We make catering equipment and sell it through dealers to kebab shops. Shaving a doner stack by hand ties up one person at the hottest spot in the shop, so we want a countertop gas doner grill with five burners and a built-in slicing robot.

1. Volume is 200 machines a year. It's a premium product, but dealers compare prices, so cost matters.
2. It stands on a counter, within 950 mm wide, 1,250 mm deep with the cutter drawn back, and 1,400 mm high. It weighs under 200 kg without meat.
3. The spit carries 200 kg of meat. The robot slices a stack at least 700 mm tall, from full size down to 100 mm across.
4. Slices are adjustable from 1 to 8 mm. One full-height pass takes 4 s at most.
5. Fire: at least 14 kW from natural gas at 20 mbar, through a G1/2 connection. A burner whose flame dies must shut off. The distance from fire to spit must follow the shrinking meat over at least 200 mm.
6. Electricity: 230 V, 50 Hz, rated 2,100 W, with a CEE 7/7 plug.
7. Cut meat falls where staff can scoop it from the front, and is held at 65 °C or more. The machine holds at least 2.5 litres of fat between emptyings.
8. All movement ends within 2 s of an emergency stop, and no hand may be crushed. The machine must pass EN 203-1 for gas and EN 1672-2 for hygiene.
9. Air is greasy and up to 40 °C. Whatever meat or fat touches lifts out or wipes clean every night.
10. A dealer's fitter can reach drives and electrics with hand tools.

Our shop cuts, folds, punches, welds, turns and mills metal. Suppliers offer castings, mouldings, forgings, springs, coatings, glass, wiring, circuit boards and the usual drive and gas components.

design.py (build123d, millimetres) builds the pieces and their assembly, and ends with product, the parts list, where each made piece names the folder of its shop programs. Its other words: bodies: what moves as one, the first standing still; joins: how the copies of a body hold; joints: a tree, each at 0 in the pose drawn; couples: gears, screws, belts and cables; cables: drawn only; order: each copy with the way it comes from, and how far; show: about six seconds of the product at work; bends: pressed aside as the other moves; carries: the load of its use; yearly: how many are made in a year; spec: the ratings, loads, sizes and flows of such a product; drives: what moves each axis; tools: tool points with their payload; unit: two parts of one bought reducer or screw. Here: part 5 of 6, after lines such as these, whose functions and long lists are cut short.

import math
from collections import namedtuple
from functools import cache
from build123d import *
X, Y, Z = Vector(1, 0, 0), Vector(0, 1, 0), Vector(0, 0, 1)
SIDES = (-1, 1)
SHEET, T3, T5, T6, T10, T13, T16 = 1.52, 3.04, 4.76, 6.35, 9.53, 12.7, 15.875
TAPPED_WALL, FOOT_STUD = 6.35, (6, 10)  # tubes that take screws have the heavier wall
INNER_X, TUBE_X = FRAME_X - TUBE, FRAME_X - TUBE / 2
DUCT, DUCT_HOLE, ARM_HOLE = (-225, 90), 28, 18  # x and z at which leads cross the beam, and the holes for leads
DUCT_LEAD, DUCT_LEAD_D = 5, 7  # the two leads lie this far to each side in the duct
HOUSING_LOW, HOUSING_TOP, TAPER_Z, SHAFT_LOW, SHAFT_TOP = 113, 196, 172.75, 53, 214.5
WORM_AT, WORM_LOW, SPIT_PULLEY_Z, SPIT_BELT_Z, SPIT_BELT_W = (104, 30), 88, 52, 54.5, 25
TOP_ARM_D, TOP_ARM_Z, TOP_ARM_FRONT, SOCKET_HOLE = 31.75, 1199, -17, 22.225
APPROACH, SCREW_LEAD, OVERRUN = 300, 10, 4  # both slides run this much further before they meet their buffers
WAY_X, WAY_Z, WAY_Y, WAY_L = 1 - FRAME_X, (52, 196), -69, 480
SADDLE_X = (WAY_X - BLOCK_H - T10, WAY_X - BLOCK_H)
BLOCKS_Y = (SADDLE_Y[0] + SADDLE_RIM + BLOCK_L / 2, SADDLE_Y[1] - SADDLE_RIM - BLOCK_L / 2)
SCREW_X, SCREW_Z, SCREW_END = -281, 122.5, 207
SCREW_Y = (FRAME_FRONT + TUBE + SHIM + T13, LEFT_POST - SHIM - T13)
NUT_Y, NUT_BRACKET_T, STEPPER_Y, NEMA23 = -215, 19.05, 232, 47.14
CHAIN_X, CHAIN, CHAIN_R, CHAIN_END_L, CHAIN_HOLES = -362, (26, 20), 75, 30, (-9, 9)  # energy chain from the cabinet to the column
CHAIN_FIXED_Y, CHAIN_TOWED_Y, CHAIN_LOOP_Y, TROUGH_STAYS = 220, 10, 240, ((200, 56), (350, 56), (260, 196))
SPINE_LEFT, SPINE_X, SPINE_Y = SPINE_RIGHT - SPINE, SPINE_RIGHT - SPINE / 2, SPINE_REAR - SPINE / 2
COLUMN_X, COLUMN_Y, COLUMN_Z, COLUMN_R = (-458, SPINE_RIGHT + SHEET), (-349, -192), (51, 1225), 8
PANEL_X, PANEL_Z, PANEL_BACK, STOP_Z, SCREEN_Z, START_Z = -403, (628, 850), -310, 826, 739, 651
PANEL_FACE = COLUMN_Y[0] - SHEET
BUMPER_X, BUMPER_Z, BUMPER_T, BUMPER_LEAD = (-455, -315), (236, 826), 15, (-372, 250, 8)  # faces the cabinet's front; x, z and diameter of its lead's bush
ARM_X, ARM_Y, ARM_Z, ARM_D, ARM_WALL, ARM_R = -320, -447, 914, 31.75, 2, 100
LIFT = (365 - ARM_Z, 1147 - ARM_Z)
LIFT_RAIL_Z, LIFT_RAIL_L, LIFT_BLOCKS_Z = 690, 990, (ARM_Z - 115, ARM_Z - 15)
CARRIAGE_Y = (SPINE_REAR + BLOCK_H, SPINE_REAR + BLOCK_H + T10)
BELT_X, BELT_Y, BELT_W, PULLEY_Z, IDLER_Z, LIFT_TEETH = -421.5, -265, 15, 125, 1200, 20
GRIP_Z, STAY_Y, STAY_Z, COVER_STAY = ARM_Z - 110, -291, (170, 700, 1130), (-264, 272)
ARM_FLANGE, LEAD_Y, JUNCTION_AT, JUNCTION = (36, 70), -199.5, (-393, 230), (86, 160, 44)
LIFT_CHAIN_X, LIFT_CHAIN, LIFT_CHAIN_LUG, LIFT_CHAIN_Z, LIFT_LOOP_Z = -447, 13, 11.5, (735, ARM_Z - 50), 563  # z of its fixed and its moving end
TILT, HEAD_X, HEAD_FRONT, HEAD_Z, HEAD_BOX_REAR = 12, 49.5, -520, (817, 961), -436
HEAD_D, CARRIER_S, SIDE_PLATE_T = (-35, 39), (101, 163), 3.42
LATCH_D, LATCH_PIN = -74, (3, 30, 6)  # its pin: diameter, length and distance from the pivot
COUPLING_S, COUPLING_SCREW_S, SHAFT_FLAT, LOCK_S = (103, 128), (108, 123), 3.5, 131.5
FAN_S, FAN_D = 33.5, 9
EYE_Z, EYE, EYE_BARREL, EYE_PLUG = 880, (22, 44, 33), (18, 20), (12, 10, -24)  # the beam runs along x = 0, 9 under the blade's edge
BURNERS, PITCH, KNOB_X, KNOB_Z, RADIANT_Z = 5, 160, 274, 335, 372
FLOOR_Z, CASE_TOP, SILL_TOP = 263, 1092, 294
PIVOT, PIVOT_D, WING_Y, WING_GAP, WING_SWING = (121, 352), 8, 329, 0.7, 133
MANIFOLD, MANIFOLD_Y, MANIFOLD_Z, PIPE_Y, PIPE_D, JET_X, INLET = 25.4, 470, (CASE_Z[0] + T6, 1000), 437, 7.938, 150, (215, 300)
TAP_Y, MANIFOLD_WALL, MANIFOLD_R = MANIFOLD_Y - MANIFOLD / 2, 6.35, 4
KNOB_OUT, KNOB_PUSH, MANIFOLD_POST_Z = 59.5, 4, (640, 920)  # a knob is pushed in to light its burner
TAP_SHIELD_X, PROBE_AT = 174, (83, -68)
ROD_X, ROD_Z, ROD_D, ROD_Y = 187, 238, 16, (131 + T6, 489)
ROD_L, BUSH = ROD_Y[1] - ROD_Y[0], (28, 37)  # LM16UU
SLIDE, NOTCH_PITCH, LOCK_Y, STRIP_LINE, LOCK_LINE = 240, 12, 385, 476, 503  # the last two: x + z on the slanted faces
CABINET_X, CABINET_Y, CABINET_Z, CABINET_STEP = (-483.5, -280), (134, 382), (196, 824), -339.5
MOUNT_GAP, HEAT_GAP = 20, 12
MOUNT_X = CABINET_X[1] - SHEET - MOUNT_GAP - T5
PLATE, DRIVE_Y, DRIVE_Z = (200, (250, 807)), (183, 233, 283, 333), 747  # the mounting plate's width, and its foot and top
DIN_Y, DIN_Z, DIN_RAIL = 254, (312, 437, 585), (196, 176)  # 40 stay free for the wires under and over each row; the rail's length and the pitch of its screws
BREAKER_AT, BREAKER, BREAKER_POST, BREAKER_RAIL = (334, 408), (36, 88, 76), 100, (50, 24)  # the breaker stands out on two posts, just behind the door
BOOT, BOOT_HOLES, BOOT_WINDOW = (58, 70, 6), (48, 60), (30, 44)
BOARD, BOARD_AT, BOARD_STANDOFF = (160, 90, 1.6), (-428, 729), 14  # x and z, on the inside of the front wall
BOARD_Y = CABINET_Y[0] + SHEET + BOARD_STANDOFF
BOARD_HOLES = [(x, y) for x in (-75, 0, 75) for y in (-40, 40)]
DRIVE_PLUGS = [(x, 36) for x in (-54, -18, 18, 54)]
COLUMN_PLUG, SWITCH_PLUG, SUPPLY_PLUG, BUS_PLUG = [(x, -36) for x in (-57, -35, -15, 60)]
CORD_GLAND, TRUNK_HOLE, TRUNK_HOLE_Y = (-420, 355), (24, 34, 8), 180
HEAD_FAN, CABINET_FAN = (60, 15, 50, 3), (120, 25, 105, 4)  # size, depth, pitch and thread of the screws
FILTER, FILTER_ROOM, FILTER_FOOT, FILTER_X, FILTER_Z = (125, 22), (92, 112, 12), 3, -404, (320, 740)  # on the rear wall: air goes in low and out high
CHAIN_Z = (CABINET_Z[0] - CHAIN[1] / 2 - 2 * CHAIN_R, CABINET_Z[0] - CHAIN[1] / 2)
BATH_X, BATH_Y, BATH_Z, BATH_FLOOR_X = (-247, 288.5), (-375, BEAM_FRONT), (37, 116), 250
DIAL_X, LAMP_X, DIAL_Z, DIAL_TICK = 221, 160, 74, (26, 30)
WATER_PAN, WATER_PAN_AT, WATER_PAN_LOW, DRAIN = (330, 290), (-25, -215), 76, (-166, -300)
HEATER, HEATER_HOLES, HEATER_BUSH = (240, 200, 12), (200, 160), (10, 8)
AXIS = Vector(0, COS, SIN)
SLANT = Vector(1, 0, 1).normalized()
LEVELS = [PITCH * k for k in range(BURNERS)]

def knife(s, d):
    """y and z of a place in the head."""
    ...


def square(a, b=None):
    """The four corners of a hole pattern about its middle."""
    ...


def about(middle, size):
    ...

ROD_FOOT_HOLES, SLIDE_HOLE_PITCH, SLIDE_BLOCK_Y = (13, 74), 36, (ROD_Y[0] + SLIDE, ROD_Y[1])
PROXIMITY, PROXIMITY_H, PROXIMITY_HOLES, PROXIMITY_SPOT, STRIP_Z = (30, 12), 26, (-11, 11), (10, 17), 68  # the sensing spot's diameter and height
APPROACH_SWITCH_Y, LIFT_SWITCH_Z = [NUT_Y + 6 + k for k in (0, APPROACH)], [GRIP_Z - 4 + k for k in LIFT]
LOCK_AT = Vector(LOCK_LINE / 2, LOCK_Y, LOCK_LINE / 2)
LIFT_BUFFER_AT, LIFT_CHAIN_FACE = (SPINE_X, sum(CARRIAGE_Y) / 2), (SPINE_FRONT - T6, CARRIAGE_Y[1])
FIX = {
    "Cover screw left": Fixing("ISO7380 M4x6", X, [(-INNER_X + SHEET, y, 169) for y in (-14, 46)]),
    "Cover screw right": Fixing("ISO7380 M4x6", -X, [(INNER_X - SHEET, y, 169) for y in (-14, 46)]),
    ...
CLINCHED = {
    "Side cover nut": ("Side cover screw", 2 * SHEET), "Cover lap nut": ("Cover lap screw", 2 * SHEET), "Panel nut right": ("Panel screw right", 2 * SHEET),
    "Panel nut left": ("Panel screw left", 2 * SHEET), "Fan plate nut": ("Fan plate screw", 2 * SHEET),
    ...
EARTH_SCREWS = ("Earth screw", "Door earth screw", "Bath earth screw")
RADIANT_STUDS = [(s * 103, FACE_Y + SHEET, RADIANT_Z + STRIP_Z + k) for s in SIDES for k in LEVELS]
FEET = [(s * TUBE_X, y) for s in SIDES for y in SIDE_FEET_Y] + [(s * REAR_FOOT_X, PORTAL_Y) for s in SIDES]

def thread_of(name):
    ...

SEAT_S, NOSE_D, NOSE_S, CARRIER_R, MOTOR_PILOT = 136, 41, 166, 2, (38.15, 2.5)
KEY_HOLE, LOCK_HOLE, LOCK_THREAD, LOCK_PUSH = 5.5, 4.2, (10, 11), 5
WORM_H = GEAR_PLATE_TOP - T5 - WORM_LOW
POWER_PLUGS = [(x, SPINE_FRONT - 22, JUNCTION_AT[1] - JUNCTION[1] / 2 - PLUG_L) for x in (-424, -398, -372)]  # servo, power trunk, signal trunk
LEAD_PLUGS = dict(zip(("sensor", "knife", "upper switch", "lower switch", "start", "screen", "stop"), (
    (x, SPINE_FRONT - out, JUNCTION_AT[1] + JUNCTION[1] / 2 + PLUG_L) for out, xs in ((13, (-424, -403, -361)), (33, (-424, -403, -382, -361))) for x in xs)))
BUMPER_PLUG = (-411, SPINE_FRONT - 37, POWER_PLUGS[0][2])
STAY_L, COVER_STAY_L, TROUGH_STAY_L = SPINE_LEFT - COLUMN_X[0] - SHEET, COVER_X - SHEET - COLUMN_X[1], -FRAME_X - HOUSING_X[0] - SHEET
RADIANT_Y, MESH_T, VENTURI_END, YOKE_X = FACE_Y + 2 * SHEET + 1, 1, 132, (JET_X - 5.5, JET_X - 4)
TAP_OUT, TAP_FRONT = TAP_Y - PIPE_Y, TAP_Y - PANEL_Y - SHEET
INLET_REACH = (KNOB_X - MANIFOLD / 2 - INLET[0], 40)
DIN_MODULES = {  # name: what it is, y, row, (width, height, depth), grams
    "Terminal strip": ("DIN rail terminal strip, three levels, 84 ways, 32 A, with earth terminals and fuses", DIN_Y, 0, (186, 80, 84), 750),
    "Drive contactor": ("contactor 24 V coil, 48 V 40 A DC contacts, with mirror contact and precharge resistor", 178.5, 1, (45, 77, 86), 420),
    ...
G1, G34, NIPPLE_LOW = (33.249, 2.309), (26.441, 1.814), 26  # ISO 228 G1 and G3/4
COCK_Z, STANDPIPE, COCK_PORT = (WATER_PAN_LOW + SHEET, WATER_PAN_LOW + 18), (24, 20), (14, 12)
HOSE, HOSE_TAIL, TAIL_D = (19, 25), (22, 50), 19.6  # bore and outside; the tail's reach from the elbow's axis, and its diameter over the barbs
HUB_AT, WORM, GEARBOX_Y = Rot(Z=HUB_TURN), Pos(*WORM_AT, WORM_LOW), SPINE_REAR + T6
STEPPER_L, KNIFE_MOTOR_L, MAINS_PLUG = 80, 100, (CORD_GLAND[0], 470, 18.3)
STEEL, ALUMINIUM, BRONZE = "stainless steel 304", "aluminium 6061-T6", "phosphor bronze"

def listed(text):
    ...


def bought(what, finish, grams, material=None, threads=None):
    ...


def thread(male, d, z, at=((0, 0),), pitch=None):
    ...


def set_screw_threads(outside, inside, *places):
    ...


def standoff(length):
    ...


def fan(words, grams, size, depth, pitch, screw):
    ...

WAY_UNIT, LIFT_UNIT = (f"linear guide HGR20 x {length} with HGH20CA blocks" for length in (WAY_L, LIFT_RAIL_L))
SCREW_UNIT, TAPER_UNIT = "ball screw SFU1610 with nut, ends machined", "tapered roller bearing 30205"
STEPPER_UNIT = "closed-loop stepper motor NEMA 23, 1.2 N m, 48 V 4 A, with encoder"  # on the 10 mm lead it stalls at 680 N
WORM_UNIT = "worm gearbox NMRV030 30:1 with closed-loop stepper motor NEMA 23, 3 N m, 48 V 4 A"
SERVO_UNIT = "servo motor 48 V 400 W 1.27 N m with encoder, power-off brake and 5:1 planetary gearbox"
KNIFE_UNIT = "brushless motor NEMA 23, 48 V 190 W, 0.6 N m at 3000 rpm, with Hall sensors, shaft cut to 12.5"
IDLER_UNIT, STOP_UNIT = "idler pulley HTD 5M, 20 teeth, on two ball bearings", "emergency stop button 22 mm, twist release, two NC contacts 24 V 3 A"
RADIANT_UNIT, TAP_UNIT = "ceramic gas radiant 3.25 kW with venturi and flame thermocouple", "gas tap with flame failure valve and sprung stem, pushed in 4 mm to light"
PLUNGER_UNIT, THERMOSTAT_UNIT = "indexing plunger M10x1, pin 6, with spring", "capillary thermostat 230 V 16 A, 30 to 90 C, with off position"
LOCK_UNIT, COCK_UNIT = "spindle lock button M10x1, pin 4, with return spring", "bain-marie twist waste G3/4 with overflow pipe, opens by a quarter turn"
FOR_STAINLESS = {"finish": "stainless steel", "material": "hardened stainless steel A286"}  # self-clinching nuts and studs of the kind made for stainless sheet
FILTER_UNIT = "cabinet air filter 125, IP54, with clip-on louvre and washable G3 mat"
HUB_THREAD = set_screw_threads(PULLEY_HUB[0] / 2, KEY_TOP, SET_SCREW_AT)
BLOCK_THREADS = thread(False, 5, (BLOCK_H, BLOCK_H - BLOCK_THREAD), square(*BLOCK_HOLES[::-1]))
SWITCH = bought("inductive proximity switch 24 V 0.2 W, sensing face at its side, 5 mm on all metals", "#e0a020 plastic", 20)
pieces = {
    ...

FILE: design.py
    "Earth lug nut": {"bought": "ISO4032 M4"}, "Plunger nut": {"bought": "ISO4035 M10x1"},
    "Gear plate nut": {"bought": "ISO7040 M6"}, "Radiant nut": {"bought": "ISO4032 M4"}, "Bath foot nut": {"bought": "CLINCH M5", **FOR_STAINLESS},
    "Gear plate stud": {"bought": FIX["Gear plate stud"].standard, **FOR_STAINLESS},
    "Upper wave washer": {"bought": "DIN137 M8"}, "Lower wave washer": {"bought": "DIN137 M8"}, "Drive pin": {"bought": "ISO2338 3x6"},
    "Cable gland": {"bought": "GLAND M16", "finish": "black plastic"},
    **{f"{name} bearing {ring}": {"bought": f"BEARING {size}"} for name, size in (("Shaft", 6005), ("Screw", 6001), ("Spindle", 6001)) for ring in ("inner", "outer")},
    "Foot": bought("machine foot 33 x 30 with M6 stud", "black plastic", 35, "PA6", thread(True, 6, (0, -FOOT_STUD[1]))),
    "Bath foot": bought("appliance foot 28 x 37 with M5 stud", "black plastic", 22, "PA6", thread(True, 5, (0, -8))),
    "Plate standoff": bought("weld bush M4, 10 x 20", "stainless steel", 10, STEEL, thread(False, 4, (0, MOUNT_GAP))),
    "Board standoff": bought(f"weld bush M3, 6 x {BOARD_STANDOFF}", "stainless steel", 2, STEEL, thread(False, 3, (0, BOARD_STANDOFF))),
    "Heater bush": bought("weld bush M4, 10 x 8", "stainless steel", 4, STEEL, thread(False, 4, (0, HEATER_BUSH[1]))),
    "Radiant stud": bought("flanged weld stud M4 x 10", "stainless steel", 1, STEEL, thread(True, 4, (1, 10))),
    "Gland nut": bought("gland lock nut M16x1.5", "brass", 4, threads=thread(False, 16, (0, 4.5), pitch=1.5)),
    "Blanking plug": bought("blanking plug 14", "stainless steel", 2),
    "Hub bearing cup": bought(TAPER_UNIT, "steel", 55), "Hub bearing cone": bought(TAPER_UNIT, "steel", 100),
    "Hub seal": bought("shaft seal 32 x 52 x 7", "#5a3a28 rubber", 12, "rubber FKM"),
    "Spindle seal": bought("shaft seal 16 x 28 x 5, food grade", "#5a3a28 rubber", 3, "rubber FKM"),
    "Hub key": bought("parallel key DIN 6885 A 6 x 6 x 14", "steel", 3), "Pulley key": bought("parallel key DIN 6885 A 8 x 7 x 25", "steel", 10),
    "Hub pulley": bought("toothed pulley HTD 5M, 44 teeth, keyed bore 25", "steel", 900),
    "Worm pulley": bought("toothed pulley HTD 5M, 22 teeth, with hub, keyed bore 14", "steel", 210, threads=HUB_THREAD),
    "Spit belt": bought("toothed belt HTD 385-5M-25", "black rubber", 40, "rubber CR"),
    "Worm gearbox": bought(WORM_UNIT, "#3a5a8a paint", 900, threads=thread(False, 6, (WORM_H, WORM_H - 12), square(46))),
    "Worm wheel": bought(WORM_UNIT, "bronze", 400), "Spit motor": bought(WORM_UNIT, "black paint", 1500),
    "Approach rail": bought(WAY_UNIT, "steel", 1060), "Approach block": bought(WAY_UNIT, "#3d7a4a paint", 300, threads=BLOCK_THREADS),
    "Lift rail": bought(LIFT_UNIT, "steel", 2190), "Lift block": bought(LIFT_UNIT, "#3d7a4a paint", 300, threads=BLOCK_THREADS),

    "Ball screw": bought(SCREW_UNIT, "steel", 660), "Ball nut": bought(SCREW_UNIT, "steel", 230),
    "Screw coupling": bought("beam coupling with clamp hubs 25 x 30, bores 10 and 8", "aluminium", 35),
    "Bearing shim": bought("shim ring DIN 988 6 x 12 x 0.5", "steel", 0.3),
    "Spine washer": bought("lock washer DIN 7980 M6", "stainless steel", 0.6, STEEL),
    "Lead clamp": bought("two-hole cable clamp for leads of 6 and 4", "black plastic", 3, "PA6"),
    "Knife coupling": bought("jaw coupling 20 x 25, 5 N m, bores 8 and 8, with set screw hubs", "aluminium", 17,
                             threads=set_screw_threads(10, 4, *(s - COUPLING_S[0] for s in COUPLING_SCREW_S))),
    "Spindle lock": bought(LOCK_UNIT, "stainless steel", 12, threads=thread(True, LOCK_THREAD[0], (0, -12), pitch=1)), "Spindle lock pin": bought(LOCK_UNIT, "stainless steel", 9),
    "Chain end": bought("end bracket with strain relief for an energy chain 26 x 20, R75", "black plastic", 12, "PA6-GF30", thread(False, 4, (0, -5), [(0, k) for k in CHAIN_HOLES])),
    "Lift chain end": bought("end bracket with strain relief for an energy chain 12 x 13, R55", "black plastic", 6, "PA6-GF30"),
    "Approach motor": bought(STEPPER_UNIT, "black paint", 700), "Approach rotor": bought(STEPPER_UNIT, "steel", 200),
    "Knife motor": bought(KNIFE_UNIT, "black paint", 850), "Knife rotor": bought(KNIFE_UNIT, "steel", 280),
    "Lift gearbox": bought(SERVO_UNIT, "aluminium", 800, threads=thread(False, 5, (0, -10), square(36.8))),
    "Lift output": bought(SERVO_UNIT, "steel", 250), "Lift servo": bought(SERVO_UNIT, "black paint", 1800),
    "Lift pulley": bought("toothed pulley HTD 5M, 20 teeth, with hub, keyed bore 14", "steel", 115, threads=HUB_THREAD),
    "Idler wheel": bought(IDLER_UNIT, "aluminium", 35), "Idler sleeve": bought(IDLER_UNIT, "steel", 30),
    "Lift belt": bought("toothed belt HTD 2250-5M-15, steel cord", "black rubber", 140, "TPU"),
    "Approach switch": SWITCH, "Lift switch": SWITCH, "Head fan": fan("2 W", 45, *HEAD_FAN), "Cabinet fan": fan("5 W, 100 m3/h", 160, *CABINET_FAN),
    "Approach buffer": bought("rubber buffer 15 x 5 with M4 stud", "black rubber", 3, "rubber NBR", thread(True, 4, (0, -6))),
    "Lift buffer": bought("rubber buffer 20 x 10 with M6 stud", "black rubber", 8, "rubber NBR", thread(True, 6, (0, -9))),
    "Junction box": bought("junction box with eleven keyed plugs, 48 V 35 A", "dark grey plastic", 480),
    "Slot brush": {**bought("self-adhesive brush strip 420, holder 8 x 4, stiff nylon bristles 6", "black plastic", 18, "PA6"), "flexible": True},
    # The radiants shine on the column's back: the bumper's skin throws their heat back
    "Safety bumper": bought("pressure-sensitive safety bumper 140 x 590 x 15 for 200 C, silicone foam in an aluminised skin, self-adhesive to 150 C, "
                            "two NC contacts 24 V, trips at 25 N and gives 10 mm", "aluminium", 520, "silicone"),
    "Shell stay": standoff(STAY_L), "Cover stay": standoff(COVER_STAY_L), "Trough stay": standoff(TROUGH_STAY_L),
    "Touchscreen": bought("touchscreen 4.3 inch, 24 V 4 W, RS-485", "#14161c plastic", 180),
    "Stop collar": bought(STOP_UNIT, "#d8b400 plastic", 20, threads=thread(True, 22, (0, -14), pitch=1.5)),
    "Stop mushroom": bought(STOP_UNIT, "#d01c1c plastic", 12),
    "Stop contacts": bought("contact block for the stop button, two NC contacts 24 V 3 A", "dark grey plastic", 35, threads=thread(False, 22, (-SHEET, -15), pitch=1.5)),
    "Start button": bought("push button 16 mm, 24 V 2 A", "stainless steel", 18, threads=thread(True, 16, (0, -14), pitch=1)),
    "Start nut": bought("panel nut M16x1", "stainless steel", 3, threads=thread(False, 16, (0, 3), pitch=1)),
    "Distance sensor": bought("laser distance sensor 24 V 1 W, 25 to 500 mm, analogue output, IP69K, with M18 barrel", "stainless steel", 140,
                              threads=thread(True, EYE_BARREL[0], (0, EYE_BARREL[1]), pitch=1)),
    "Sensor nut": bought("sensor nut M18x1", "stainless steel", 6, threads=thread(False, EYE_BARREL[0], (0, 4), pitch=1)),
    "Blade": bought("round doner knife blade 150, hardened to 56 HRC and ground", "stainless steel", 250, "stainless steel 420"),
    "Blade screw": bought("blade screw M8 x 12, head 20", "stainless steel", 13, STEEL, thread(True, 8, (0, -12))),
    "Slide bush": bought("linear ball bushing LM16UU, stainless, with steel cage", "steel", 69),
    "Slide rod": bought("linear shaft 16 h6 x 352, stainless, hardened and ground, ends tapped M6", "stainless steel", 545, "stainless steel 420",
                        thread(False, 6, (0, 12)) + thread(False, 6, (ROD_L, ROD_L - 12))),
    "Plunger body": bought(PLUNGER_UNIT, "blackened steel", 20, threads=thread(True, 10, (0, -10), pitch=1)), "Plunger pin": bought(PLUNGER_UNIT, "#7c7c88 plastic", 14),
    "Wire mesh": bought("heat-resistant woven wire mesh 220 x 156.5, pitch 6", "#8c8a88 paint", 55, STEEL),
    "Radiant plenum": bought(RADIANT_UNIT, "#55524f paint", 1050, "steel DC01"), "Radiant plaque": bought(RADIANT_UNIT, "#4a4542 paint", 330, "ceramic"),
    "Thermocouple": bought(RADIANT_UNIT, "copper", 20),
    "Gas tap": bought(TAP_UNIT, "brass", 150, "brass CW617N", thread(True, 10, (0, -7), pitch=1) + thread(False, 4, (TAP_FRONT, TAP_FRONT - 9), [(31, 0)])),
    "Tap plug": bought(TAP_UNIT, "brass", 24, "brass CW617N"), "Tap stem": bought(TAP_UNIT, "brass", 18, "brass CW617N"),
    "Gas knob": bought("gas control knob 50, for 8 mm D stem", "black plastic", 28, "PPS-GF40"),
    "Gas jet": bought("gas jet 1.4 with M6 neck and compression fitting", "brass", 18, "brass CW617N", thread(True, 6, (4, 14))),
    "Gas inlet": bought("weld elbow with G1/2 female thread and spanner flats", "stainless steel", 130, STEEL, thread(False, 20.955, (INLET_REACH[1] - 15, INLET_REACH[1]), pitch=1.814)),
    "Lift drive": bought("servo drive 48 V, 10 A rated, 30 A peak, with brake output and braking resistor", "dark grey paint", 400),
    "Knife drive": bought("brushless motor drive 48 V, 8 A rated, 15 A peak", "dark grey paint", 300),
    "Stepper drive": bought("closed-loop stepper drive 48 V, 5.6 A peak", "dark grey paint", 290),
    "DIN rail": bought("DIN rail 35 x 7.5 x 196", "zinc steel", 65), "Breaker rail": bought("DIN rail 35 x 7.5 x 50", "zinc steel", 17), "Breaker post": standoff(BREAKER_POST),
    "Circuit breaker": bought("two-pole residual-current circuit breaker 230 V C16 30 mA, the main switch", "light grey plastic", 220),
    "Breaker boot": bought("sealing boot for a two-module breaker, IP65, clear, with tapped frame", "clear", 25, "silicone", thread(False, 3, (0, BOOT[2]), square(*BOOT_HOLES))),
    "Door gasket": bought("door gasket of closed-cell NBR sponge, 3 thick, self-adhesive", "black rubber", 12, "foam"),
    "Filter housing": bought(FILTER_UNIT, "light grey plastic", 130, "PC-ABS V0"), "Filter mat": bought(FILTER_UNIT, "white plastic", 3, "felt"),
    "Mains plug": bought("mains plug CEE 7/7 with earth, 230 V 16 A", "black plastic", 45),
    "Drain nipple": bought("weld nipple G1 x 50, G3/4 inside", "stainless steel", 125, STEEL,
                           thread(True, G1[0], (0, 11), pitch=G1[1]) + thread(False, G34[0], (WATER_PAN_LOW - NIPPLE_LOW, WATER_PAN_LOW - NIPPLE_LOW - 16), pitch=G34[1])),
    "Drain cock": bought(COCK_UNIT, "stainless steel", 50, STEEL, thread(True, G34[0], (WATER_PAN_LOW, WATER_PAN_LOW - 12), pitch=G34[1])),
    "Drain lever": bought(COCK_UNIT, "stainless steel", 38, STEEL),
    "Drain elbow": bought("hose elbow G1 with tail 19", "stainless steel", 110, STEEL, thread(False, G1[0], (BATH_Z[0] - 1, NIPPLE_LOW), pitch=G1[1])),
    # The hose is drawn to the frame's rear edge; it runs on to a fat bucket or grease trap under the counter
    "Drain hose": {**bought("drain hose 19 x 25 for hot fat, 2 m", "light grey rubber", 220, "rubber NBR"), "tube": HOSE[1]},
    "Hose clip": bought("worm-drive hose clip 16 to 27", "stainless steel", 14, STEEL),
    "Bath heater": bought("heating plate 230 V 1000 W with thermal cut-out", "aluminium", 1300),
    "Thermostat": bought(THERMOSTAT_UNIT, "light grey plastic", 70, threads=thread(False, 3, (-SHEET, -9), [(-14, 0), (14, 0)])),
    "Thermostat spindle": bought(THERMOSTAT_UNIT, "steel", 8),
    "Bath dial": bought("thermostat knob 48 with cap, for 6 mm D stem", "black plastic", 18), "Dial cap": bought("thermostat knob 48 with cap, for 6 mm D stem", "aluminium", 1),
    "Pilot lamp": bought("pilot lamp 230 V 0.5 W, 10 mm", "#10200f plastic", 4, threads=thread(True, 10, (0, -12), pitch=0.75)),
    "Lamp nut": {"bought": "ISO4035 M10x0.75"},
    **{f"{name} grommet": bought(f"cable grommet {hole}", "black rubber", 2, "rubber NBR") for name, hole in (("Loom", DUCT_HOLE), ("Arm", ARM_HOLE))},
    "Trunk grommet": bought("oblong cable grommet 24 x 34", "black rubber", 3, "rubber NBR"),
    "Duct grommet": bought(f"membrane cable grommet {DUCT_HOLE}, two entries", "black rubber", 3, "rubber NBR"),
    "Bath grommet": bought(f"membrane cable grommet {DUCT_HOLE}, one entry", "black rubber", 3, "rubber NBR"),
}
COUNT = {
    **{name: len(f.points) for name, f in FIX.items()}, **{name: len(FIX[screws].points) for name, (screws, _) in CLINCHED.items()},
    **dict.fromkeys(listed("Wire mesh, Radiant strip, Radiant plenum, Radiant plaque, Thermocouple, Gas tap, Tap plug, Tap stem, Gas knob, Gas pipe, Gas jet, Jet nut"), BURNERS),
    **dict.fromkeys(listed("Gear plate nut, Approach block, Bearing shim, Rod plate, Rod foot, Bath foot, Bath foot nut, Tray post, Heater bush, Steam pipe, Slot brush, Spine washer"), 4),
    **dict.fromkeys(listed("""Beam end, Cap spacer, Duct grommet, Arm grommet, Approach rail, Bearing block, Screw bearing outer, Screw bearing inner, Approach switch, Approach buffer,
        Lift block, Lift buffer, Lift switch, Spindle bearing outer, Spindle bearing inner, Slide rod, Slide block, Upper wave washer, Lower wave washer,
        Stepper drive, Perforated plate, Chain end, Spine spacer, Spine dowel, Lift chain end, Drive pin, Slide bush, Floating bush,
        Wing tab, Manifold post, Breaker post, Filter housing, Filter mat"""), 2),
    "Tube cap": 3, "Trough stay": len(TROUGH_STAYS), "DIN rail": len(DIN_Z), "Earth lug nut": len(EARTH_SCREWS),
    "Foot": len(FEET), "Shell stay": len(STAY_Z), "Radiant stud": len(RADIANT_STUDS), "Radiant nut": len(RADIANT_STUDS), "Plate standoff": 6, "Board standoff": len(BOARD_HOLES),
}


def copies(text):
    """Copy names: a piece's name stands for all its copies."""
    names = []
    for name in listed(text):
        names += [name] if name[0] == "@" or name[-1].isdigit() else [f"{name}-{k + 1}" for k in range(COUNT.get(name, 1))]
    return names


def joined(how, text):
    """Joins from "a: b, c; d: e": each copy after a colon to the copy before it."""
    return [[copies(host)[0], guest, how] for host, guests in (part.split(":") for part in text.split(";")) for guest in copies(guests)]


def paired(how, first, second):
    return [[a, b, how] for a, b in zip(copies(first), copies(second))]


def put(text, way=Z, travel=60, **more):
    return {"put": copies(text), "from": list(way), "travel": travel, **more}


def move(text, *path):
    """A step with several straight moves, from its place outward."""
    return {"put": copies(text), "path": [list(way) for way in path]}


def drive(*names):
    """Steps that put in these screws."""
    return [put(name, FIX[name].way, thread_of(name)[1] + 3) for name in names]


def clinch(*names):
    return [put(name, -FIX[CLINCHED[name][0]].way, 5) for name in names]


def group(name, first, *steps):
    return {"group": name, "steps": [{"put": copies(first)}, *steps]}


def lead(d, finish, *corners):
    """A cable along straight runs with bends of 3.2 diameters' radius, or of a corner's fourth number. A body's name holds for the corners after it."""
    body, points = "frame", []
    for corner in corners:
        if isinstance(corner, str):
            body = corner
        else:
            points.append((body, Vector(corner[:3]), (*corner, 3.2 * d)[3]))
    ways = [(b[1] - a[1]).normalized() for a, b in zip(points, points[1:])]
    through = [(*points[0][:2], ways[0])]
    for (body, point, r), before, after in zip(points[1:], ways, ways[1:]):
        reach = r * math.tan(math.radians(before.get_angle(after)) / 2)
        through += [(body, point - before * reach, before), (body, point + after * reach, after)]
    through.append((*points[-1][:2], ways[-1]))
    kept = [t for t, last in zip(through, [None] + through) if not last or (t[1] - last[1]).length > 0.5]
    return {"d": d, "finish": finish, "through": [[body, [round(v, 2) for v in p], [round(v, 4) for v in way]] for body, p, way in kept]}


def terminal(name, y, side):
    """A terminal on the top (side 1) or the underside of a module in the cabinet."""
    _, middle, level, size, _ = DIN_MODULES[name]
    return MOUNT_X - size[2] + 24, middle + y, DIN_Z[level] + side * size[1] / 2


def strip_face(y, z=0):
    return MOUNT_X - DIN_MODULES["Terminal strip"][3][2], DIN_Y + y, DIN_Z[0] + z


def drive_face(k, z):
    return MOUNT_X - 76, DRIVE_Y[k], DRIVE_Z + z


def breaker_terminal(side):
    return MOUNT_X - BREAKER_POST - BREAKER[2] + 24, BREAKER_AT[0], BREAKER_AT[1] + side * BREAKER[1] / 2


def board_plug(down, inward):
    """A plug on the board, and the place where its wire is clear of it."""
    return [(BOARD_AT[0] + inward, BOARD_Y + y, BOARD_AT[1] - down) for y in (BOARD[2], 18)]


def to_level(point, z):
    return [point, (*point[:2], z)]


def link(d, finish, a, b, z):
    """A wire from one terminal to another, through the free room at this height."""
    return lead(d, finish, *to_level(a, z), *to_level(b, z)[::-1])


def loom(d, finish, a, b, x):
    """A wire that passes before the modules at this x; a and b are its ends, each from its terminal outward."""
    return lead(d, finish, *dict.fromkeys([*a, (x, *a[-1][1:]), (x, *b[-1][1:]), *b[::-1]]))


def under_strip(x, y):
    """A place on the underside of the terminal strip."""
    return x, y, DIN_Z[0] - DIN_MODULES["Terminal strip"][3][1] / 2


def approach_loop(x):
    """The way of the energy chain from its fixed end under the cabinet to its towed end in the trough."""
    (low, top), back = CHAIN_Z, CHAIN_LOOP_Y + CHAIN_R
    return (x, CHAIN_FIXED_Y + CHAIN_END_L / 2, top), (x, back, top, CHAIN_R), (x, back, low, CHAIN_R), "column", (x, CHAIN_TOWED_Y + CHAIN_END_L / 2, low)


def lift_loop(x):
    """The way of the hanging energy chain from the spine to the carriage. Its bottom moves half the lift, from 230 to 625."""
    front, rear = (y + s * LIFT_CHAIN / 2 for s, y in zip(SIDES, LIFT_CHAIN_FACE))
    (start, end), r = (z - CHAIN_END_L / 2 for z in LIFT_CHAIN_Z), (rear - front) / 2
    return (x, front, start), (x, front, LIFT_LOOP_Z - r, r), (x, rear, LIFT_LOOP_Z - r, r), "carriage", (x, rear, end)


def trunk(d, finish, side, x, plug):
    """A cable from the terminal strip through the energy chain, and left of the spine to the junction box."""
    chain, down, level = CHAIN_X + side * 5, TRUNK_HOLE_Y - 8, 66
    return lead(d, finish, under_strip(chain, down), (chain, down, CHAIN_Z[1]), *approach_loop(chain), (chain, -20, CHAIN_Z[0]), (chain, -80, level),
                (x, -170, level), (x, plug[1], level), (*plug[:2], level + 42), plug)


def to_head(d, plug, aside, offset, *end):
    """A lead from the junction box up the spine, through the energy chain, the clamp and the arm."""
    x, z, top = LIFT_CHAIN_X + aside, ARM_Z + offset, LIFT_CHAIN_Z[0] + 40 - 2 * aside
    loop = lift_loop(x)
    bend = [(ARM_X + ARM_R * (1 - math.cos(a)), ARM_Y + ARM_R * (1 - math.sin(a)), z) for a in map(math.radians, range(0, 91, 15))]
    return lead(d, BLACK, "column", plug, (*plug[:2], top), (x, loop[0][1], top), *loop, (x, loop[-1][1], z), (SPINE_X - 12, LEAD_Y, z), (ARM_X, LEAD_Y, z), *bend, *end)


def riser(d, plug, *corners):
    """A lead from the junction box straight up to the height of its first corner."""
    return lead(d, GREY, "column", plug, (*plug[:2], corners[0][2]), *corners)


BLACK, GREY, RED, BROWN, BLUE, EARTH = "black rubber", "grey rubber", "#b02020 plastic", "#6a3a1a plastic", "#2040b0 plastic", "#90b020 plastic"
EYE_LEAD, HEATER_Z = Vector(0, HEAD_BOX_REAR - SHEET - EYE[2] - EYE_PLUG[1], EYE_Z + EYE_PLUG[2]), WATER_PAN_LOW - HEATER[2] / 2
STRIP_TOP, BOARD_LOOM = terminal("Terminal strip", 0, 1)[2], BOARD_AT[0] + BUS_PLUG[1]
LOWER_WAY, UPPER_WAY, TOP_WAY = 372, 502, 668  # the middles of the free rooms over the three rows

# Supply rails
#   230 V 16 A: plug and three-core cord to the terminal strip, which takes off the earth; then the breaker, which is the main switch and is worked through
#     the door, the filter and back to the strip; from there both supplies (4.8 A) and the bath (thermostat, heater with cut-out, lamp; 4.4 A).
#   48 V 20 A, 30 A peak: drive supply through two 40 A contactors in series to the four drives. At rated and peak load and full speed these draw:
#     knife 5 and 12.3 A, lift 2.1 and 6.3 A, approach 1.3 and 2.5 A, spit 1 and 1.3 A; in all 9.4 and 22.4 A. The currents below are those of the windings.
#   Stop: the button opens both channels of the safety relay, which drops both contactors and the brake relay. The drives lose power, the lift brake
#     closes, and the brake relay's resistors lie across the knife's windings and stop the blade within a second. The start button resets the relay
#     only if the mirror contacts of both contactors have closed. The two contacts of the bumper on the column's back lie in series with the button's:
#     a hand between column and cabinet trips it at 25 N, and from 100 mm/s the column stands within 6 of the 10 mm that the bumper gives.
#   24 V 2.5 A: logic supply to board, screen, gateway, safety relay, three coils, lift brake, switches, distance sensor and both fans (1.7 A).
# What reaches what
#   Each drive has an enable line from the board and an alarm line back, and the knife's a speed line: if one trips or the knife slows, all stop.
#   Lift servo (10 A, 30 A peak) and its brake: lift drive, terminal strip (32 A), power trunk, junction box (35 A), servo lead. Its encoder: servo lead, signal trunk.
#   Knife motor (5 A, 15 A peak): knife drive, terminal strip, power trunk, junction box, head lead. Its Hall sensors: head lead, signal trunk.
#   Head fan and distance sensor: board, signal trunk, junction box, sensor lead. Lift switches, screen, stop, bumper and start: signal trunk, their own leads.
#   Approach and spit motors (4 A) and their encoders: one stepper drive and one lead each. Approach switches: board inputs. Cabinet fan: logic supply.
#   The four switches are reference marks just inside the ends of travel; the controller holds the ranges, and rubber buffers stand behind them.
#   Cabinet, door and bath each have an earth screw with a wire of its own. A cable with several cores is drawn as one
cables = [
    lead(9, BLACK, MAINS_PLUG, (*CORD_GLAND, MAINS_PLUG[2]), (*CORD_GLAND, 222), *to_level(under_strip(-368, 338), 252)[::-1]),
    lead(5, BLACK, strip_face(BREAKER_AT[0] - DIN_Y), *to_level(breaker_terminal(-1), DIN_Z[0])[::-1]),
    link(5, BLACK, breaker_terminal(1), terminal("Mains filter", 10, 1), UPPER_WAY),
    lead(5, BLACK, *to_level(terminal("Mains filter", 10, -1), STRIP_TOP)),
    link(5, BLACK, terminal("Terminal strip", 30, 1), terminal("Drive supply", 45, -1), LOWER_WAY),
    link(4, BLACK, terminal("Terminal strip", 16, 1), terminal("Logic supply", 10, -1), LOWER_WAY + 8),
    link(6, RED, terminal("Drive supply", -40, -1), terminal("Drive contactor", -10, 1), UPPER_WAY),
    link(6, RED, terminal("Drive contactor", 0, -1), terminal("Backup contactor", 0, -1), LOWER_WAY + 6),
    *[loom(4, RED, to_level(terminal("Backup contactor", 6 * k - 18, 1), UPPER_WAY - 10), [drive_face(k, -36)], -443 - 4 * k) for k in range(4)],
    *[loom(3, GREY, board_plug(*DRIVE_PLUGS[k]), [drive_face(k, -20)], -414 - 4 * k) for k in range(4)],
    loom(3, RED, to_level(terminal("Logic supply", -10, 1), TOP_WAY), board_plug(*SUPPLY_PLUG), BOARD_LOOM),
    link(3, RED, terminal("Logic supply", 0, 1), terminal("Safety relay", 0, 1), TOP_WAY - 8),
    link(3, RED, terminal("Logic supply", 10, 1), terminal("Network gateway", -5, 1), TOP_WAY - 16),
    *[loom(1.6, colour, to_level(terminal("Logic supply", 3 * k - 10, -1), UPPER_WAY + 18),
           [(FILTER_X - 42 + 2 * k, y, FILTER_Z[0] - 54) for y in (CABINET_Y[1] - SHEET - CABINET_FAN[1], 300)], FILTER_X - 42 + 2 * k) for k, colour in enumerate((RED, BLUE))],
    *[link(3, BLUE, terminal("Safety relay", 4 * k, -1), terminal(name, y, 1), UPPER_WAY + 14 - 4 * k)
      for k, (name, y) in enumerate((("Drive contactor", 12), ("Backup contactor", 14), ("Brake relay", 0)))],
    lead(3, BLUE, *to_level(terminal("Safety relay", -8, -1), DIN_Z[0]), strip_face(DIN_MODULES["Safety relay"][1] - 8 - DIN_Y)),
    loom(3, GREY, to_level(terminal("Network gateway", 5, 1), TOP_WAY), board_plug(*BUS_PLUG), BOARD_LOOM),
    loom(4, GREY, board_plug(*COLUMN_PLUG), [strip_face(-84, 8)], BOARD_LOOM),
    loom(3, GREY, board_plug(*SWITCH_PLUG), [strip_face(-60, 8)], BOARD_LOOM),
    *[loom(d, colour, [drive_face(k, 10)], to_level(terminal("Terminal strip", y, 1), LOWER_WAY + 1), -456 + 4 * k)
      for k, (d, colour, y) in enumerate(((6, BLACK, -86), (5, BLACK, -62), (6.5, GREY, -20), (6.5, GREY, -10)))],
    lead(5, BLACK, *to_level(terminal("Brake relay", 0, -1), STRIP_TOP)),
    lead(3, EARTH, strip_face(44, -10), (-474, 298, DIN_Z[0] - 10), (-474, 298, 804), (-440, 370, 804), (-294, 370, 804), (-294, 370, CABINET_Z[1] - 7.5)),
    lead(3, EARTH, strip_face(50, 10), (-462, 304, DIN_Z[0] + 10), (-462, 304, 530), (-462, 345, 600), (CABINET_X[0] + 6, 345, 600)),
    lead(3, EARTH, (DUCT[0] - DUCT_LEAD, -110, DUCT[1]), (-216, -125, DUCT[1]), (-216, -150, DUCT[1]), (BATH_X[0] + 7.5, -150, DUCT[1])),
    trunk(9, GREY, 1, -404, POWER_PLUGS[2]),
    trunk(10, BLACK, -1, -414, POWER_PLUGS[1]),
    lead(CHAIN[1], "black plastic", *approach_loop(CHAIN_X)),
    lead(LIFT_CHAIN - 1, "black plastic", "column", *lift_loop(LIFT_CHAIN_X)),
    lead(6.5, GREY, under_strip(-320, 200), (-320, 200, SCREW_Z), (-320, 350, SCREW_Z), (SCREW_X + 4, 350, SCREW_Z), (SCREW_X + 4, STEPPER_Y + STEPPER_L, SCREW_Z)),
    lead(6.5, GREY, under_strip(-312, 201), (-312, 201, DUCT[1]), (DUCT[0] + DUCT_LEAD, 201, DUCT[1]),
         (DUCT[0] + DUCT_LEAD, WORM_AT[1] + 30, DUCT[1]), (-110, WORM_AT[1] + 30, WORM_LOW + WORM_H / 2), (WORM_AT[0] - 152, WORM_AT[1] + 30, WORM_LOW + WORM_H / 2)),
    lead(7, BLACK, under_strip(-319, 210), (-319, 210, 80), (DUCT[0] - DUCT_LEAD, 210, 80), (DUCT[0] - DUCT_LEAD, 150, DUCT[1]),
         (DUCT[0] - DUCT_LEAD, -120, DUCT[1]), (DUCT[0] - DUCT_LEAD, -268, 46), (DIAL_X + 10, -268, 46), (DIAL_X + 10, -320, DIAL_Z - 8), (DIAL_X + 10, BATH_Y[0] + 31, DIAL_Z - 8)),
    lead(3, GREY, under_strip(-312, 210), (-312, 210, 165), (-310, 192, 145), (-310, 192, 80), (-298, 177, 80), (-298, 130, 80), (-TUBE_X, 125, 80),
         (-TUBE_X, APPROACH_SWITCH_Y[1] + PROXIMITY[0] / 2, 80)),
    lead(3, GREY, (-TUBE_X, APPROACH_SWITCH_Y[1] - PROXIMITY[0] / 2, 74), (-TUBE_X, 0, 74), (-TUBE_X, APPROACH_SWITCH_Y[0] + PROXIMITY[0] / 2, 74)),
    lead(6, BLACK, (DIAL_X - 8, BATH_Y[0] + 31, HEATER_Z), (DIAL_X - 8, WATER_PAN_AT[1], HEATER_Z), (WATER_PAN_AT[0] + HEATER[0] / 2, WATER_PAN_AT[1], HEATER_Z)),
    *[lead(2, colour, (LAMP_X, BATH_Y[0] + 26, z), (LAMP_X, -328, z), (DIAL_X - 15, -328, z + 8), (DIAL_X - 15, BATH_Y[0] + 31, z + 8))
      for z, colour in zip(about(DIAL_Z, 4), (BROWN, BLUE))],
    lead(1.5, "copper", (DIAL_X, BATH_Y[0] + 31, DIAL_Z + 14), (DIAL_X, -250, DIAL_Z + 14), (WATER_PAN_AT[0] + WATER_PAN[0] / 2, -250, DIAL_Z + 14)),
    lead(6.5, BLACK, "column", POWER_PLUGS[0], (*POWER_PLUGS[0][:2], 64), (BELT_X - 5, -110, 64), (BELT_X - 5, -110, PULLEY_Z - 36)),
    lead(5, GREY, "column", LEAD_PLUGS["screen"], (*LEAD_PLUGS["screen"][:2], SCREEN_Z - 54)),
    lead(3, GREY, "column", (BUMPER_LEAD[0], COLUMN_Y[1] - SHEET, BUMPER_LEAD[1]), (BUMPER_LEAD[0], -204, BUMPER_LEAD[1]), (BUMPER_LEAD[0], -198, 200), (BUMPER_LEAD[0], -198, 84),
         (-440, -198, 84), (-440, BUMPER_PLUG[1], 84), (*BUMPER_PLUG[:2], 84), BUMPER_PLUG),
    lead(4, GREY, "column", LEAD_PLUGS["start"], (*LEAD_PLUGS["start"][:2], START_Z - 6)),
    riser(5, LEAD_PLUGS["stop"], (PANEL_X + 17, LEAD_PLUGS["stop"][1], STOP_Z)),
    riser(3, LEAD_PLUGS["lower switch"], (-415, STAY_Y, 350), (-415, STAY_Y, LIFT_SWITCH_Z[0] + PROXIMITY[0] / 2)),
    riser(3, LEAD_PLUGS["upper switch"], (-415, LEAD_PLUGS["upper switch"][1], LIFT_SWITCH_Z[1]), (-415, STAY_Y - 6, LIFT_SWITCH_Z[1])),
    to_head(6, LEAD_PLUGS["knife"], 2, 3, (-26, ARM_Y, ARM_Z + 3), (-17, ARM_Y, ARM_Z + 3)),
    to_head(4, LEAD_PLUGS["sensor"], -3, -4, (-28, ARM_Y, ARM_Z - 4), (-28, ARM_Y, EYE_LEAD.Z), (-28, -500, EYE_LEAD.Z), (0, -500, EYE_LEAD.Z), tuple(EYE_LEAD)),
    *[lead(1.6, colour, "carriage", (EYE_PLUG[0] / 2, EYE_LEAD.Y + 3 + k, EYE_LEAD.Z), (40, EYE_LEAD.Y + 3 + k, EYE_LEAD.Z), (40, *knife(FAN_S + k, FAN_D + 30)))
      for k, colour in ((0, RED), (3, BLUE))],
    *[lead(2.5, "copper", "burner", (PROBE_AT[0], RADIANT_Y + 55, RADIANT_Z + PROBE_AT[1] + k), (PROBE_AT[0], 447, RADIANT_Z + PROBE_AT[1] + k), (200, 447, RADIANT_Z + PROBE_AT[1] + k), (240, 447, KNOB_Z - 42 + k),
           (KNOB_X, 447, KNOB_Z - 42 + k), (KNOB_X, 447, KNOB_Z - 28 + k)) for k in LEVELS],  # each thermocouple holds its own tap open
]

bodies = {
    "frame": [],
    "spit": copies("Hub shaft, Hub, Hub key, Pulley key, Hub bearing cone, Shaft bearing inner, Shaft spacer, Pulley spacer, Hub pulley, End washer, Hub end screw, Spit foot, Spit, Spit disc"),
    "worm wheel": copies("Worm wheel, Worm pulley, Worm pulley screw"),
    "top socket": copies("Top socket"),
    "approach screw": copies("Ball screw, Screw bearing inner, Screw coupling, Approach rotor"),
    "column": copies("""Approach block, Saddle, Saddle screw, Nut bracket, Nut bracket screw, Ball nut, Ball nut screw, Spine spacer, Spine, Spine bolt, Spine washer, Spine dowel, Lift rail,
        Lift rail screw, Lower stop, Lift stop screw, Upper stop, Lift buffer, Motor plate, Motor plate screw, Gearbox screw, Lift gearbox, Lift servo, Idler plate, Idler screw, Idler sleeve,
        Lift belt, Lift switch, Lift switch screw, Junction box, Junction box screw, Shell stay, Cover stay, Stay screw, Cover stay screw, Column shell, Column head,
        Column floor, Column cover, Safety bumper, Column cap, Column cap screw, Motor hood, Control panel, Panel screw right, Panel screw left, Panel nut right, Panel nut left,
        Touchscreen, Stop collar, Stop contacts, Start button, Start nut, Tow bracket, Tow screw, Chain end-2, Chain bracket, Chain bracket screw, Lift chain end-1, Lift chain screw"""),
    "stop button": copies("Stop mushroom"),
    "lift pulley": copies("Lift output, Lift pulley, Lift pulley screw"),
    "idler": copies("Idler wheel"),
    "carriage": copies("""Lift block, Carriage, Carriage screw, Lead clamp, Lead clamp screw, Belt grip, Belt grip screw, Belt jaw, Belt jaw screw, Arm, Arm flange, Arm grommet, Arm screw, Head plate, Head floor,
        Knife carrier, Carrier screw, Spindle bearing outer, Bearing cap, Bearing cap screw, Spindle seal, Knife motor, Knife motor screw,
        Guard disc, Guard ring, Ring screw left, Ring screw right, Guard screw, Head hood, Hood screw,
        Fan plate, Fan plate screw, Fan plate nut, Head fan, Fan screw, Distance sensor, Sensor nut, Chute, Chute screw, Splash shield, Shield screw,
        Spindle lock, Latch washer, Lift chain end-2, Carriage chain screw"""),
    "spindle lock": copies("Spindle lock pin"),
    "latch": copies("Ring latch, Latch pin, Latch screw"),
    "knife": copies("Spindle, Spindle bearing inner, Bearing spacer, Spindle collar, Collar screw, Drive pin, Blade, Blade screw, Knife coupling, Coupling screw, Knife rotor"),
    "burner": copies("""Slide block, Slide bush, Floating bush, Burner screw, Lock bracket, Lock screw, Plunger body, Plunger nut, Burner floor, Cheek left, Cheek right, Tap shield, Knob box, Burner top, Top liner,
        Liner screw, Liner nut, Liner rivet, Sill, Burner back, Back screw, Back nut, Heat baffle, Upper pivot screw, Lower pivot screw, Pivot nut, Upper wave washer,
        Lower wave washer, Wire mesh, Radiant strip, Radiant plenum, Radiant plaque, Thermocouple, Radiant stud, Radiant nut, Manifold, Manifold cap, Gas inlet, Gas tap,
        Tap screw, Gas pipe, Gas jet, Jet nut, Manifold foot, Manifold foot screw, Manifold post, Manifold post screw"""),
    "plunger": copies("Plunger pin"),
    "left wing": copies("Wing left, Wing tab-1"),
    "right wing": copies("Wing right, Wing tab-2"),
    **{f"tap {k}": copies(f"Tap plug-{k}") for k in range(1, BURNERS + 1)},
    **{f"knob {k}": copies(f"Tap stem-{k}, Gas knob-{k}") for k in range(1, BURNERS + 1)},
    "drain": copies("Drain lever"),
    "dial": copies("Thermostat spindle, Bath dial, Dial cap"),
}

# Welds are TIG, without filler on thin sheet; the heat baffle and the heat shield are spot welded. Every corner and seam of the tray, the water pan, the bath
# case, the drip pan and the cabinet is a seal weld: unbroken, with 308L filler, which also closes the bend reliefs, then dressed and tested with water.
joins = [
    *joined("weld", """Base rail right: Cross tube, Portal post right, Corner post right, Crossbeam, Tube cap-1, Tube cap-2;
        Base rail left: Tube cap-3, Cross tube, Portal post left, Corner post left, Screw post,
        Crossbeam, Front stop; Side tube right: Corner post right, Portal post right; Side tube left: Corner post left, Screw post, Portal post left;
        Portal bar: Portal post right, Portal post left; Pan bearer: Portal post right, Portal post left; Crossbeam: Beam end; Beam end-2: Cap spacer;
        Beam cover: Drip pan; Idler plate: Upper stop; Motor hood: Tow bracket; Wing left: Wing tab-1; Wing right: Wing tab-2;
        Spit: Spit foot, Spit disc; Spine: Idler plate; Column shell: Column head, Column floor; Column cover: Column cap, Motor hood; Arm: Arm flange, Head plate;
        Head plate: Head floor; Notched strip: Rod plate-3, Rod plate-4; Burner floor: Cheek left, Cheek right, Knob box, Sill;
        Burner top: Cheek left, Cheek right, Knob box, Tap shield; Cheek right: Knob box, Tap shield; Burner back: Heat baffle; Manifold: Manifold cap, Manifold foot, Manifold post, Gas inlet;
        Cabinet body: Cabinet back, Cabinet top, Cabinet floor, Plate standoff, Board standoff, Heat shield; Cabinet back: Cabinet top, Cabinet floor;
        Door frame: Cabinet body, Cabinet back, Cabinet top, Cabinet floor;
        Bath case: Bath side, Water pan, Tray post; Bath tray: Steam pipe; Water pan: Heater bush, Drain nipple"""),
    *paired("weld", "Rod plate", "Rod foot"),

    *joined("press", """Crossbeam: Gear plate stud; Crossbeam: Duct grommet; Arm flange: Arm grommet-1; Head plate: Arm grommet-2; Cabinet floor: Loom grommet, Trunk grommet; Bath case: Bath grommet;
        Hub housing: Hub bearing cup, Shaft bearing outer, Hub seal;
        Hub shaft: Hub bearing cone, Shaft bearing inner, Hub; Ball screw: Screw bearing inner;
        Axis housing: Side cover nut; Chain trough: Cover lap nut; Column shell: Panel nut right, Panel nut left; Bearing cap: Spindle seal;
        Spindle: Spindle bearing inner, Drive pin; Ring latch: Latch pin; Saddle: Spine dowel; Spine: Spine dowel;
        Head hood: Fan plate nut; Slide block-1: Floating bush;
        Cheek left: Back nut-1, Back nut-2, Back nut-3; Knob box: Back nut-4, Back nut-5, Back nut-6; Burner top: Pivot nut; Top liner: Liner nut;
        Cabinet body: Front plug nut, Side plug nut; Cabinet back: Exit filter nut;
        Cabinet top: Earth nut; Cabinet door: Door earth nut; Bath case: Bath nut, Bath earth nut; Bath floor: Bath foot nut"""),
    *[[f"Cheek {'left' if k < BURNERS else 'right'}-1", stud, "weld"] for k, stud in enumerate(copies("Radiant stud"))],
    *paired("press", "Bearing block", "Screw bearing outer"), *paired("press", "Spine spacer", "Spine dowel"),
    *joined("glue", "Slide block-2: Slide bush; Knife carrier: Spindle bearing outer"),  # retaining compound for 180 C: the H7 seats don't squeeze the rings, and these don't creep when warm
    *paired("press", "Tap stem, Thermostat spindle", "Gas knob, Bath dial"),  # push-on knobs, held on their D stems by a spring clip
    *paired("crimp", "Gas tap", "Gas pipe"), *paired("crimp", "Gas jet", "Gas pipe"),  # compression fittings with nut and olive, which can be undone
    *joined("clamp", "Screw coupling: Ball screw, Approach rotor; Drain hose: Hose clip"),
    *joined("press", "Drain elbow: Drain hose"),  # pushed over the tail, which is larger than its bore
    *[[f"DIN rail-{level + 1}", f"{name}-1", "snap"] for name, (_, _, level, _, _) in DIN_MODULES.items()],
    *joined("snap", "Portal post right: Blanking plug; Breaker rail: Circuit breaker"),
    *joined("glue", "Control panel: Touchscreen; Side cover: Slot brush; Column cover: Safety bumper; Door frame: Door gasket"),  # self-adhesive, or on sealing foam tape
    *joined("rests", "Bath case: Bath tray; Bath tray: Perforated plate; Hub: Spit foot"),
]


def joint(name, kind, on, moves, at, axis, span=None, **more):
    return {"name": name, "type": kind, "on": on, "moves": moves, "at": list(at), "axis": list(axis), **({"range": list(span)} if span else {}), **more}


joints = [
    joint("approach", "slide", "frame", "column", (SADDLE_X[1], BLOCKS_Y[0], WAY_Z[1]), Y, (0, APPROACH)),
    joint("lift", "slide", "column", "carriage", (SPINE_X, CARRIAGE_Y[0], LIFT_BLOCKS_Z[1]), Z, LIFT),
    joint("knife", "hinge", "carriage", "knife", (0, *knife(SEAT_S + 12, 0)), AXIS),
    joint("spindle lock", "slide", "carriage", "spindle lock", (-HEAD_X, *knife(LOCK_S, 0)), X, (0, LOCK_PUSH), holds_by=["Spindle lock-1", "Spindle lock pin-1"]),
    joint("latch", "hinge", "carriage", "latch", (0, *knife(CARRIER_S[1], LATCH_D)), AXIS, holds_by=["Latch washer-1", "Latch screw-1"]),
    joint("spit", "hinge", "frame", "spit", (0, 0, TAPER_Z), Z),
    joint("approach screw", "hinge", "frame", "approach screw", (SCREW_X, SCREW_Y[1], SCREW_Z), Y),
    joint("lift pulley", "hinge", "column", "lift pulley", (BELT_X, GEARBOX_Y, PULLEY_Z), -Y),
    joint("idler", "hinge", "column", "idler", (BELT_X, BELT_Y, IDLER_Z), -Y),
    joint("worm wheel", "hinge", "frame", "worm wheel", (*WORM_AT, WORM_LOW), Z),
    joint("top socket", "slide", "frame", "top socket", (0, 0, TOP_ARM_Z), Z, (0, 45), lifts_off=True),
    joint("burner", "slide", "frame", "burner", (ROD_X, SLIDE_BLOCK_Y[0], ROD_Z), -Y, (0, SLIDE), after={"lock": 6}),
    joint("lock", "slide", "burner", "plunger", LOCK_AT, SLANT, (0, 6), holds_by=["Plunger body-1", "Plunger pin-1"]),
    joint("left wing", "hinge", "burner", "left wing", (-PIVOT[0], PIVOT[1], CASE_TOP), Z, (0, WING_SWING), holds_by=["Upper wave washer-1", "Wing left-1"]),
    joint("right wing", "hinge", "burner", "right wing", (PIVOT[0], PIVOT[1], CASE_TOP), -Z, (0, WING_SWING), holds_by=["Upper wave washer-2", "Wing right-1"]),
    *[joint(f"tap {k}", "hinge", "burner", f"tap {k}", (KNOB_X, PIPE_Y, KNOB_Z + z), -Y, (0, 90), holds_by=[f"Gas tap-{k}", f"Tap plug-{k}"]) for k, z in enumerate(LEVELS, 1)],
    *[joint(f"push {k}", "slide", f"tap {k}", f"knob {k}", (KNOB_X, TAP_Y - 35, KNOB_Z + z), Y, (0, KNOB_PUSH), holds_by=[f"Tap plug-{k}", f"Tap stem-{k}"]) for k, z in enumerate(LEVELS, 1)],
    joint("drain", "hinge", "frame", "drain", (*DRAIN, COCK_Z[0]), -Z, (0, 90), holds_by=["Drain cock-1", "Drain lever-1"]),
    joint("dial", "hinge", "frame", "dial", (DIAL_X, BATH_Y[0], DIAL_Z), -Y, (0, 270), holds_by=["Thermostat-1", "Thermostat spindle-1"]),
    joint("stop button", "slide", "column", "stop button", (PANEL_X, PANEL_FACE - 24, STOP_Z), Y, (0, 4), holds_by=["Stop collar-1", "Stop mushroom-1"]),
]

order = [
    {"put": copies("Base rail right")},
    group("left side", "Base rail left", put("Portal post left, Corner post left, Screw post"), put("Side tube left")),  # its rail seats are milled now
    put("Cross tube"), put("@left side", -X), put("Tube cap-1", -Y, 5), put("Tube cap-2, Tube cap-3", Y, 5), put("Crossbeam", -Z, 140),
    put("Beam end-1", -X), put("Beam end-2"), put("Cap spacer", X), put("Portal post right, Corner post right"), put("Pan bearer"),
    put("Side tube right"), put("Portal bar"), put("Front stop", -Y),
    put("Gear plate stud", Z, 20), put("Foot", -Z, 15), put("Blanking plug", X, 10), move("Duct grommet-1", Y * 10, Z * -90), put("Duct grommet-2", Y, 10),
    group("deck", "Beam cover", put("Drip pan", Z, 30)), put("@deck", Z, 70), *drive("Cover screw left", "Cover screw right", "Blanking screw"),
    put("Beam cap", X), *drive("Beam cap screw"),
    group("hub", "Hub housing", put("Hub bearing cup, Hub bearing cone", Z, 30), put("Hub seal", Z, 10), put("Hub shaft", Z, 150),
          put("Shaft spacer", -Z, 125), put("Shaft bearing outer, Shaft bearing inner", -Z, 75), put("Hub key", HUB_AT.x_axis.direction, 8), put("Hub", Z, 50)),
    put("@hub", Z, 120), *drive("Hub housing screw"),
    group("spit drive", "Worm gearbox, Worm wheel, Spit motor", put("Gear plate", Z, 10), *drive("Worm screw"), put("Worm pulley", -Z, 45), *drive("Worm pulley screw")),
    put("@spit drive", -Z, 130), put("Gear plate nut", -Z, 12),
    put("Pulley spacer", -Z, 65), put("Pulley key", HUB_AT.x_axis.direction, 8), put("Hub pulley", -Z, 40), put("End washer", -Z, 5), *drive("Hub end screw"),
    {"put": copies("Spit belt"), "in_place": "wound"},

    put("Approach rail", -X), *drive("Way screw"), put("Approach block-1, Approach block-3", Y, 480), put("Approach block-2, Approach block-4", Y, 400),
    put("Approach buffer-1", Y, 6.5), put("Approach buffer-2", -Y, 6.5), put("Approach switch", Z, 10), *drive("Approach switch screw"),
    group("ball screw", "Ball screw, Ball nut", put("Nut bracket", Y, 430), *drive("Ball nut screw"), put("Screw bearing inner-1, Screw bearing outer-1", -Y, 10),
          put("Screw bearing inner-2, Screw bearing outer-2", Y, 75),
          put("Bearing block-1", -Y, 15), put("Bearing block-2", Y, 75)),
    put("@ball screw", -X, 80), put("Bearing shim", -X, 40), *drive("Front bearing screw", "Rear bearing screw"), put("Saddle", -X), *drive("Saddle screw", "Nut bracket screw"),
    put("Screw coupling", Y, 20), put("Stepper bracket", Y), *drive("Stepper bracket screw"), put("Approach motor, Approach rotor", Y, 30), put("Stepper screw", Y, 110),
    group("left slide", "Slide rod-1", group("left block", "Slide block-1", put("Floating bush-1", -Y, 40), put("Floating bush-2", Y, 40)), put("@left block", Y, 120),
          group("left front bracket", "Rod plate-1", put("Rod foot-1", Y)), put("@left front bracket", -Y), put("Front rod screw-1", -Y, 20),
          group("left rear bracket", "Rod plate-2", put("Rod foot-2", -Y)), put("@left rear bracket", Y), put("Rear rod screw-1", Y, 20)),
    group("right slide", "Notched strip", put("Rod plate-3", -Y), put("Rod plate-4", Y), put("Rod foot-3, Rod foot-4", X),
          group("right rod", "Slide block-2", put("Slide bush-1", -Y, 40), put("Slide bush-2", Y, 40), put("Slide rod-2", -Y, 360)), put("@right rod", Z),
          put("Front rod screw-2", -Y, 20), put("Rear rod screw-2", Y, 20)),
    put("@left slide"), put("@right slide"), *drive("Rod foot screw"), put("Cabinet bearer"), *drive("Bearer screw"),
    group("housing", "Axis housing", *clinch("Side cover nut")), put("@housing", Z, 170), *drive("Housing screw"),
    put("Trough stay", -X, 10), group("trough", "Chain trough", *clinch("Cover lap nut")), put("@trough", -X), *drive("Trough screw"),
    group("side cover", "Side cover", put("Slot brush-1, Slot brush-3", -X, 10), put("Slot brush-2, Slot brush-4", -X, 10)),
    put("@side cover", -Y, 460), *drive("Side cover screw", "Cover lap screw"),

    put("Spine spacer", -X), group("spine", "Spine", put("Idler plate", Y), put("Upper stop", Y), put("Lift buffer-2", -Z, 10)), put("@spine", -X),
    put("Spine washer", -X, 60), put("Spine bolt", -X, 85), put("Spine dowel", -X, 85), put("Lift rail", Y), *drive("Lift rail screw"),
    move("Lift block-2", Z * -745, Y * 60), move("Lift block-1", Z * -645, Y * 60),
    group("lower stop", "Lower stop", put("Lift buffer-1", Z, 10)), put("@lower stop", Y), *drive("Lift stop screw"),
    put("Junction box", -Y), *drive("Junction box screw"), put("Chain bracket", -Y), *drive("Chain bracket screw"), put("Lift chain end-1", -Y), *drive("Lift chain screw"),
    group("lift drive", "Lift gearbox, Lift output, Lift servo", put("Lift pulley", -Y, 35), *drive("Lift pulley screw"), put("Motor plate", -Y, 40), *drive("Gearbox screw")),
    put("@lift drive", Y), *drive("Motor plate screw"), put("Idler sleeve, Idler wheel", -Y), *drive("Idler screw"),
    {"put": copies("Lift belt"), "in_place": "wound"},
    put("Carriage", Y), *drive("Carriage screw"), put("Lead clamp", Y), *drive("Lead clamp screw"), put("Lift chain end-2", Y), *drive("Carriage chain screw"),
    move("Belt grip", X * -3, Y * -80), *drive("Belt grip screw"), put("Belt jaw", -Y, 50), *drive("Belt jaw screw"),
    put("Lift switch", -X), *drive("Lift switch screw"), put("Shell stay", -X, 10),
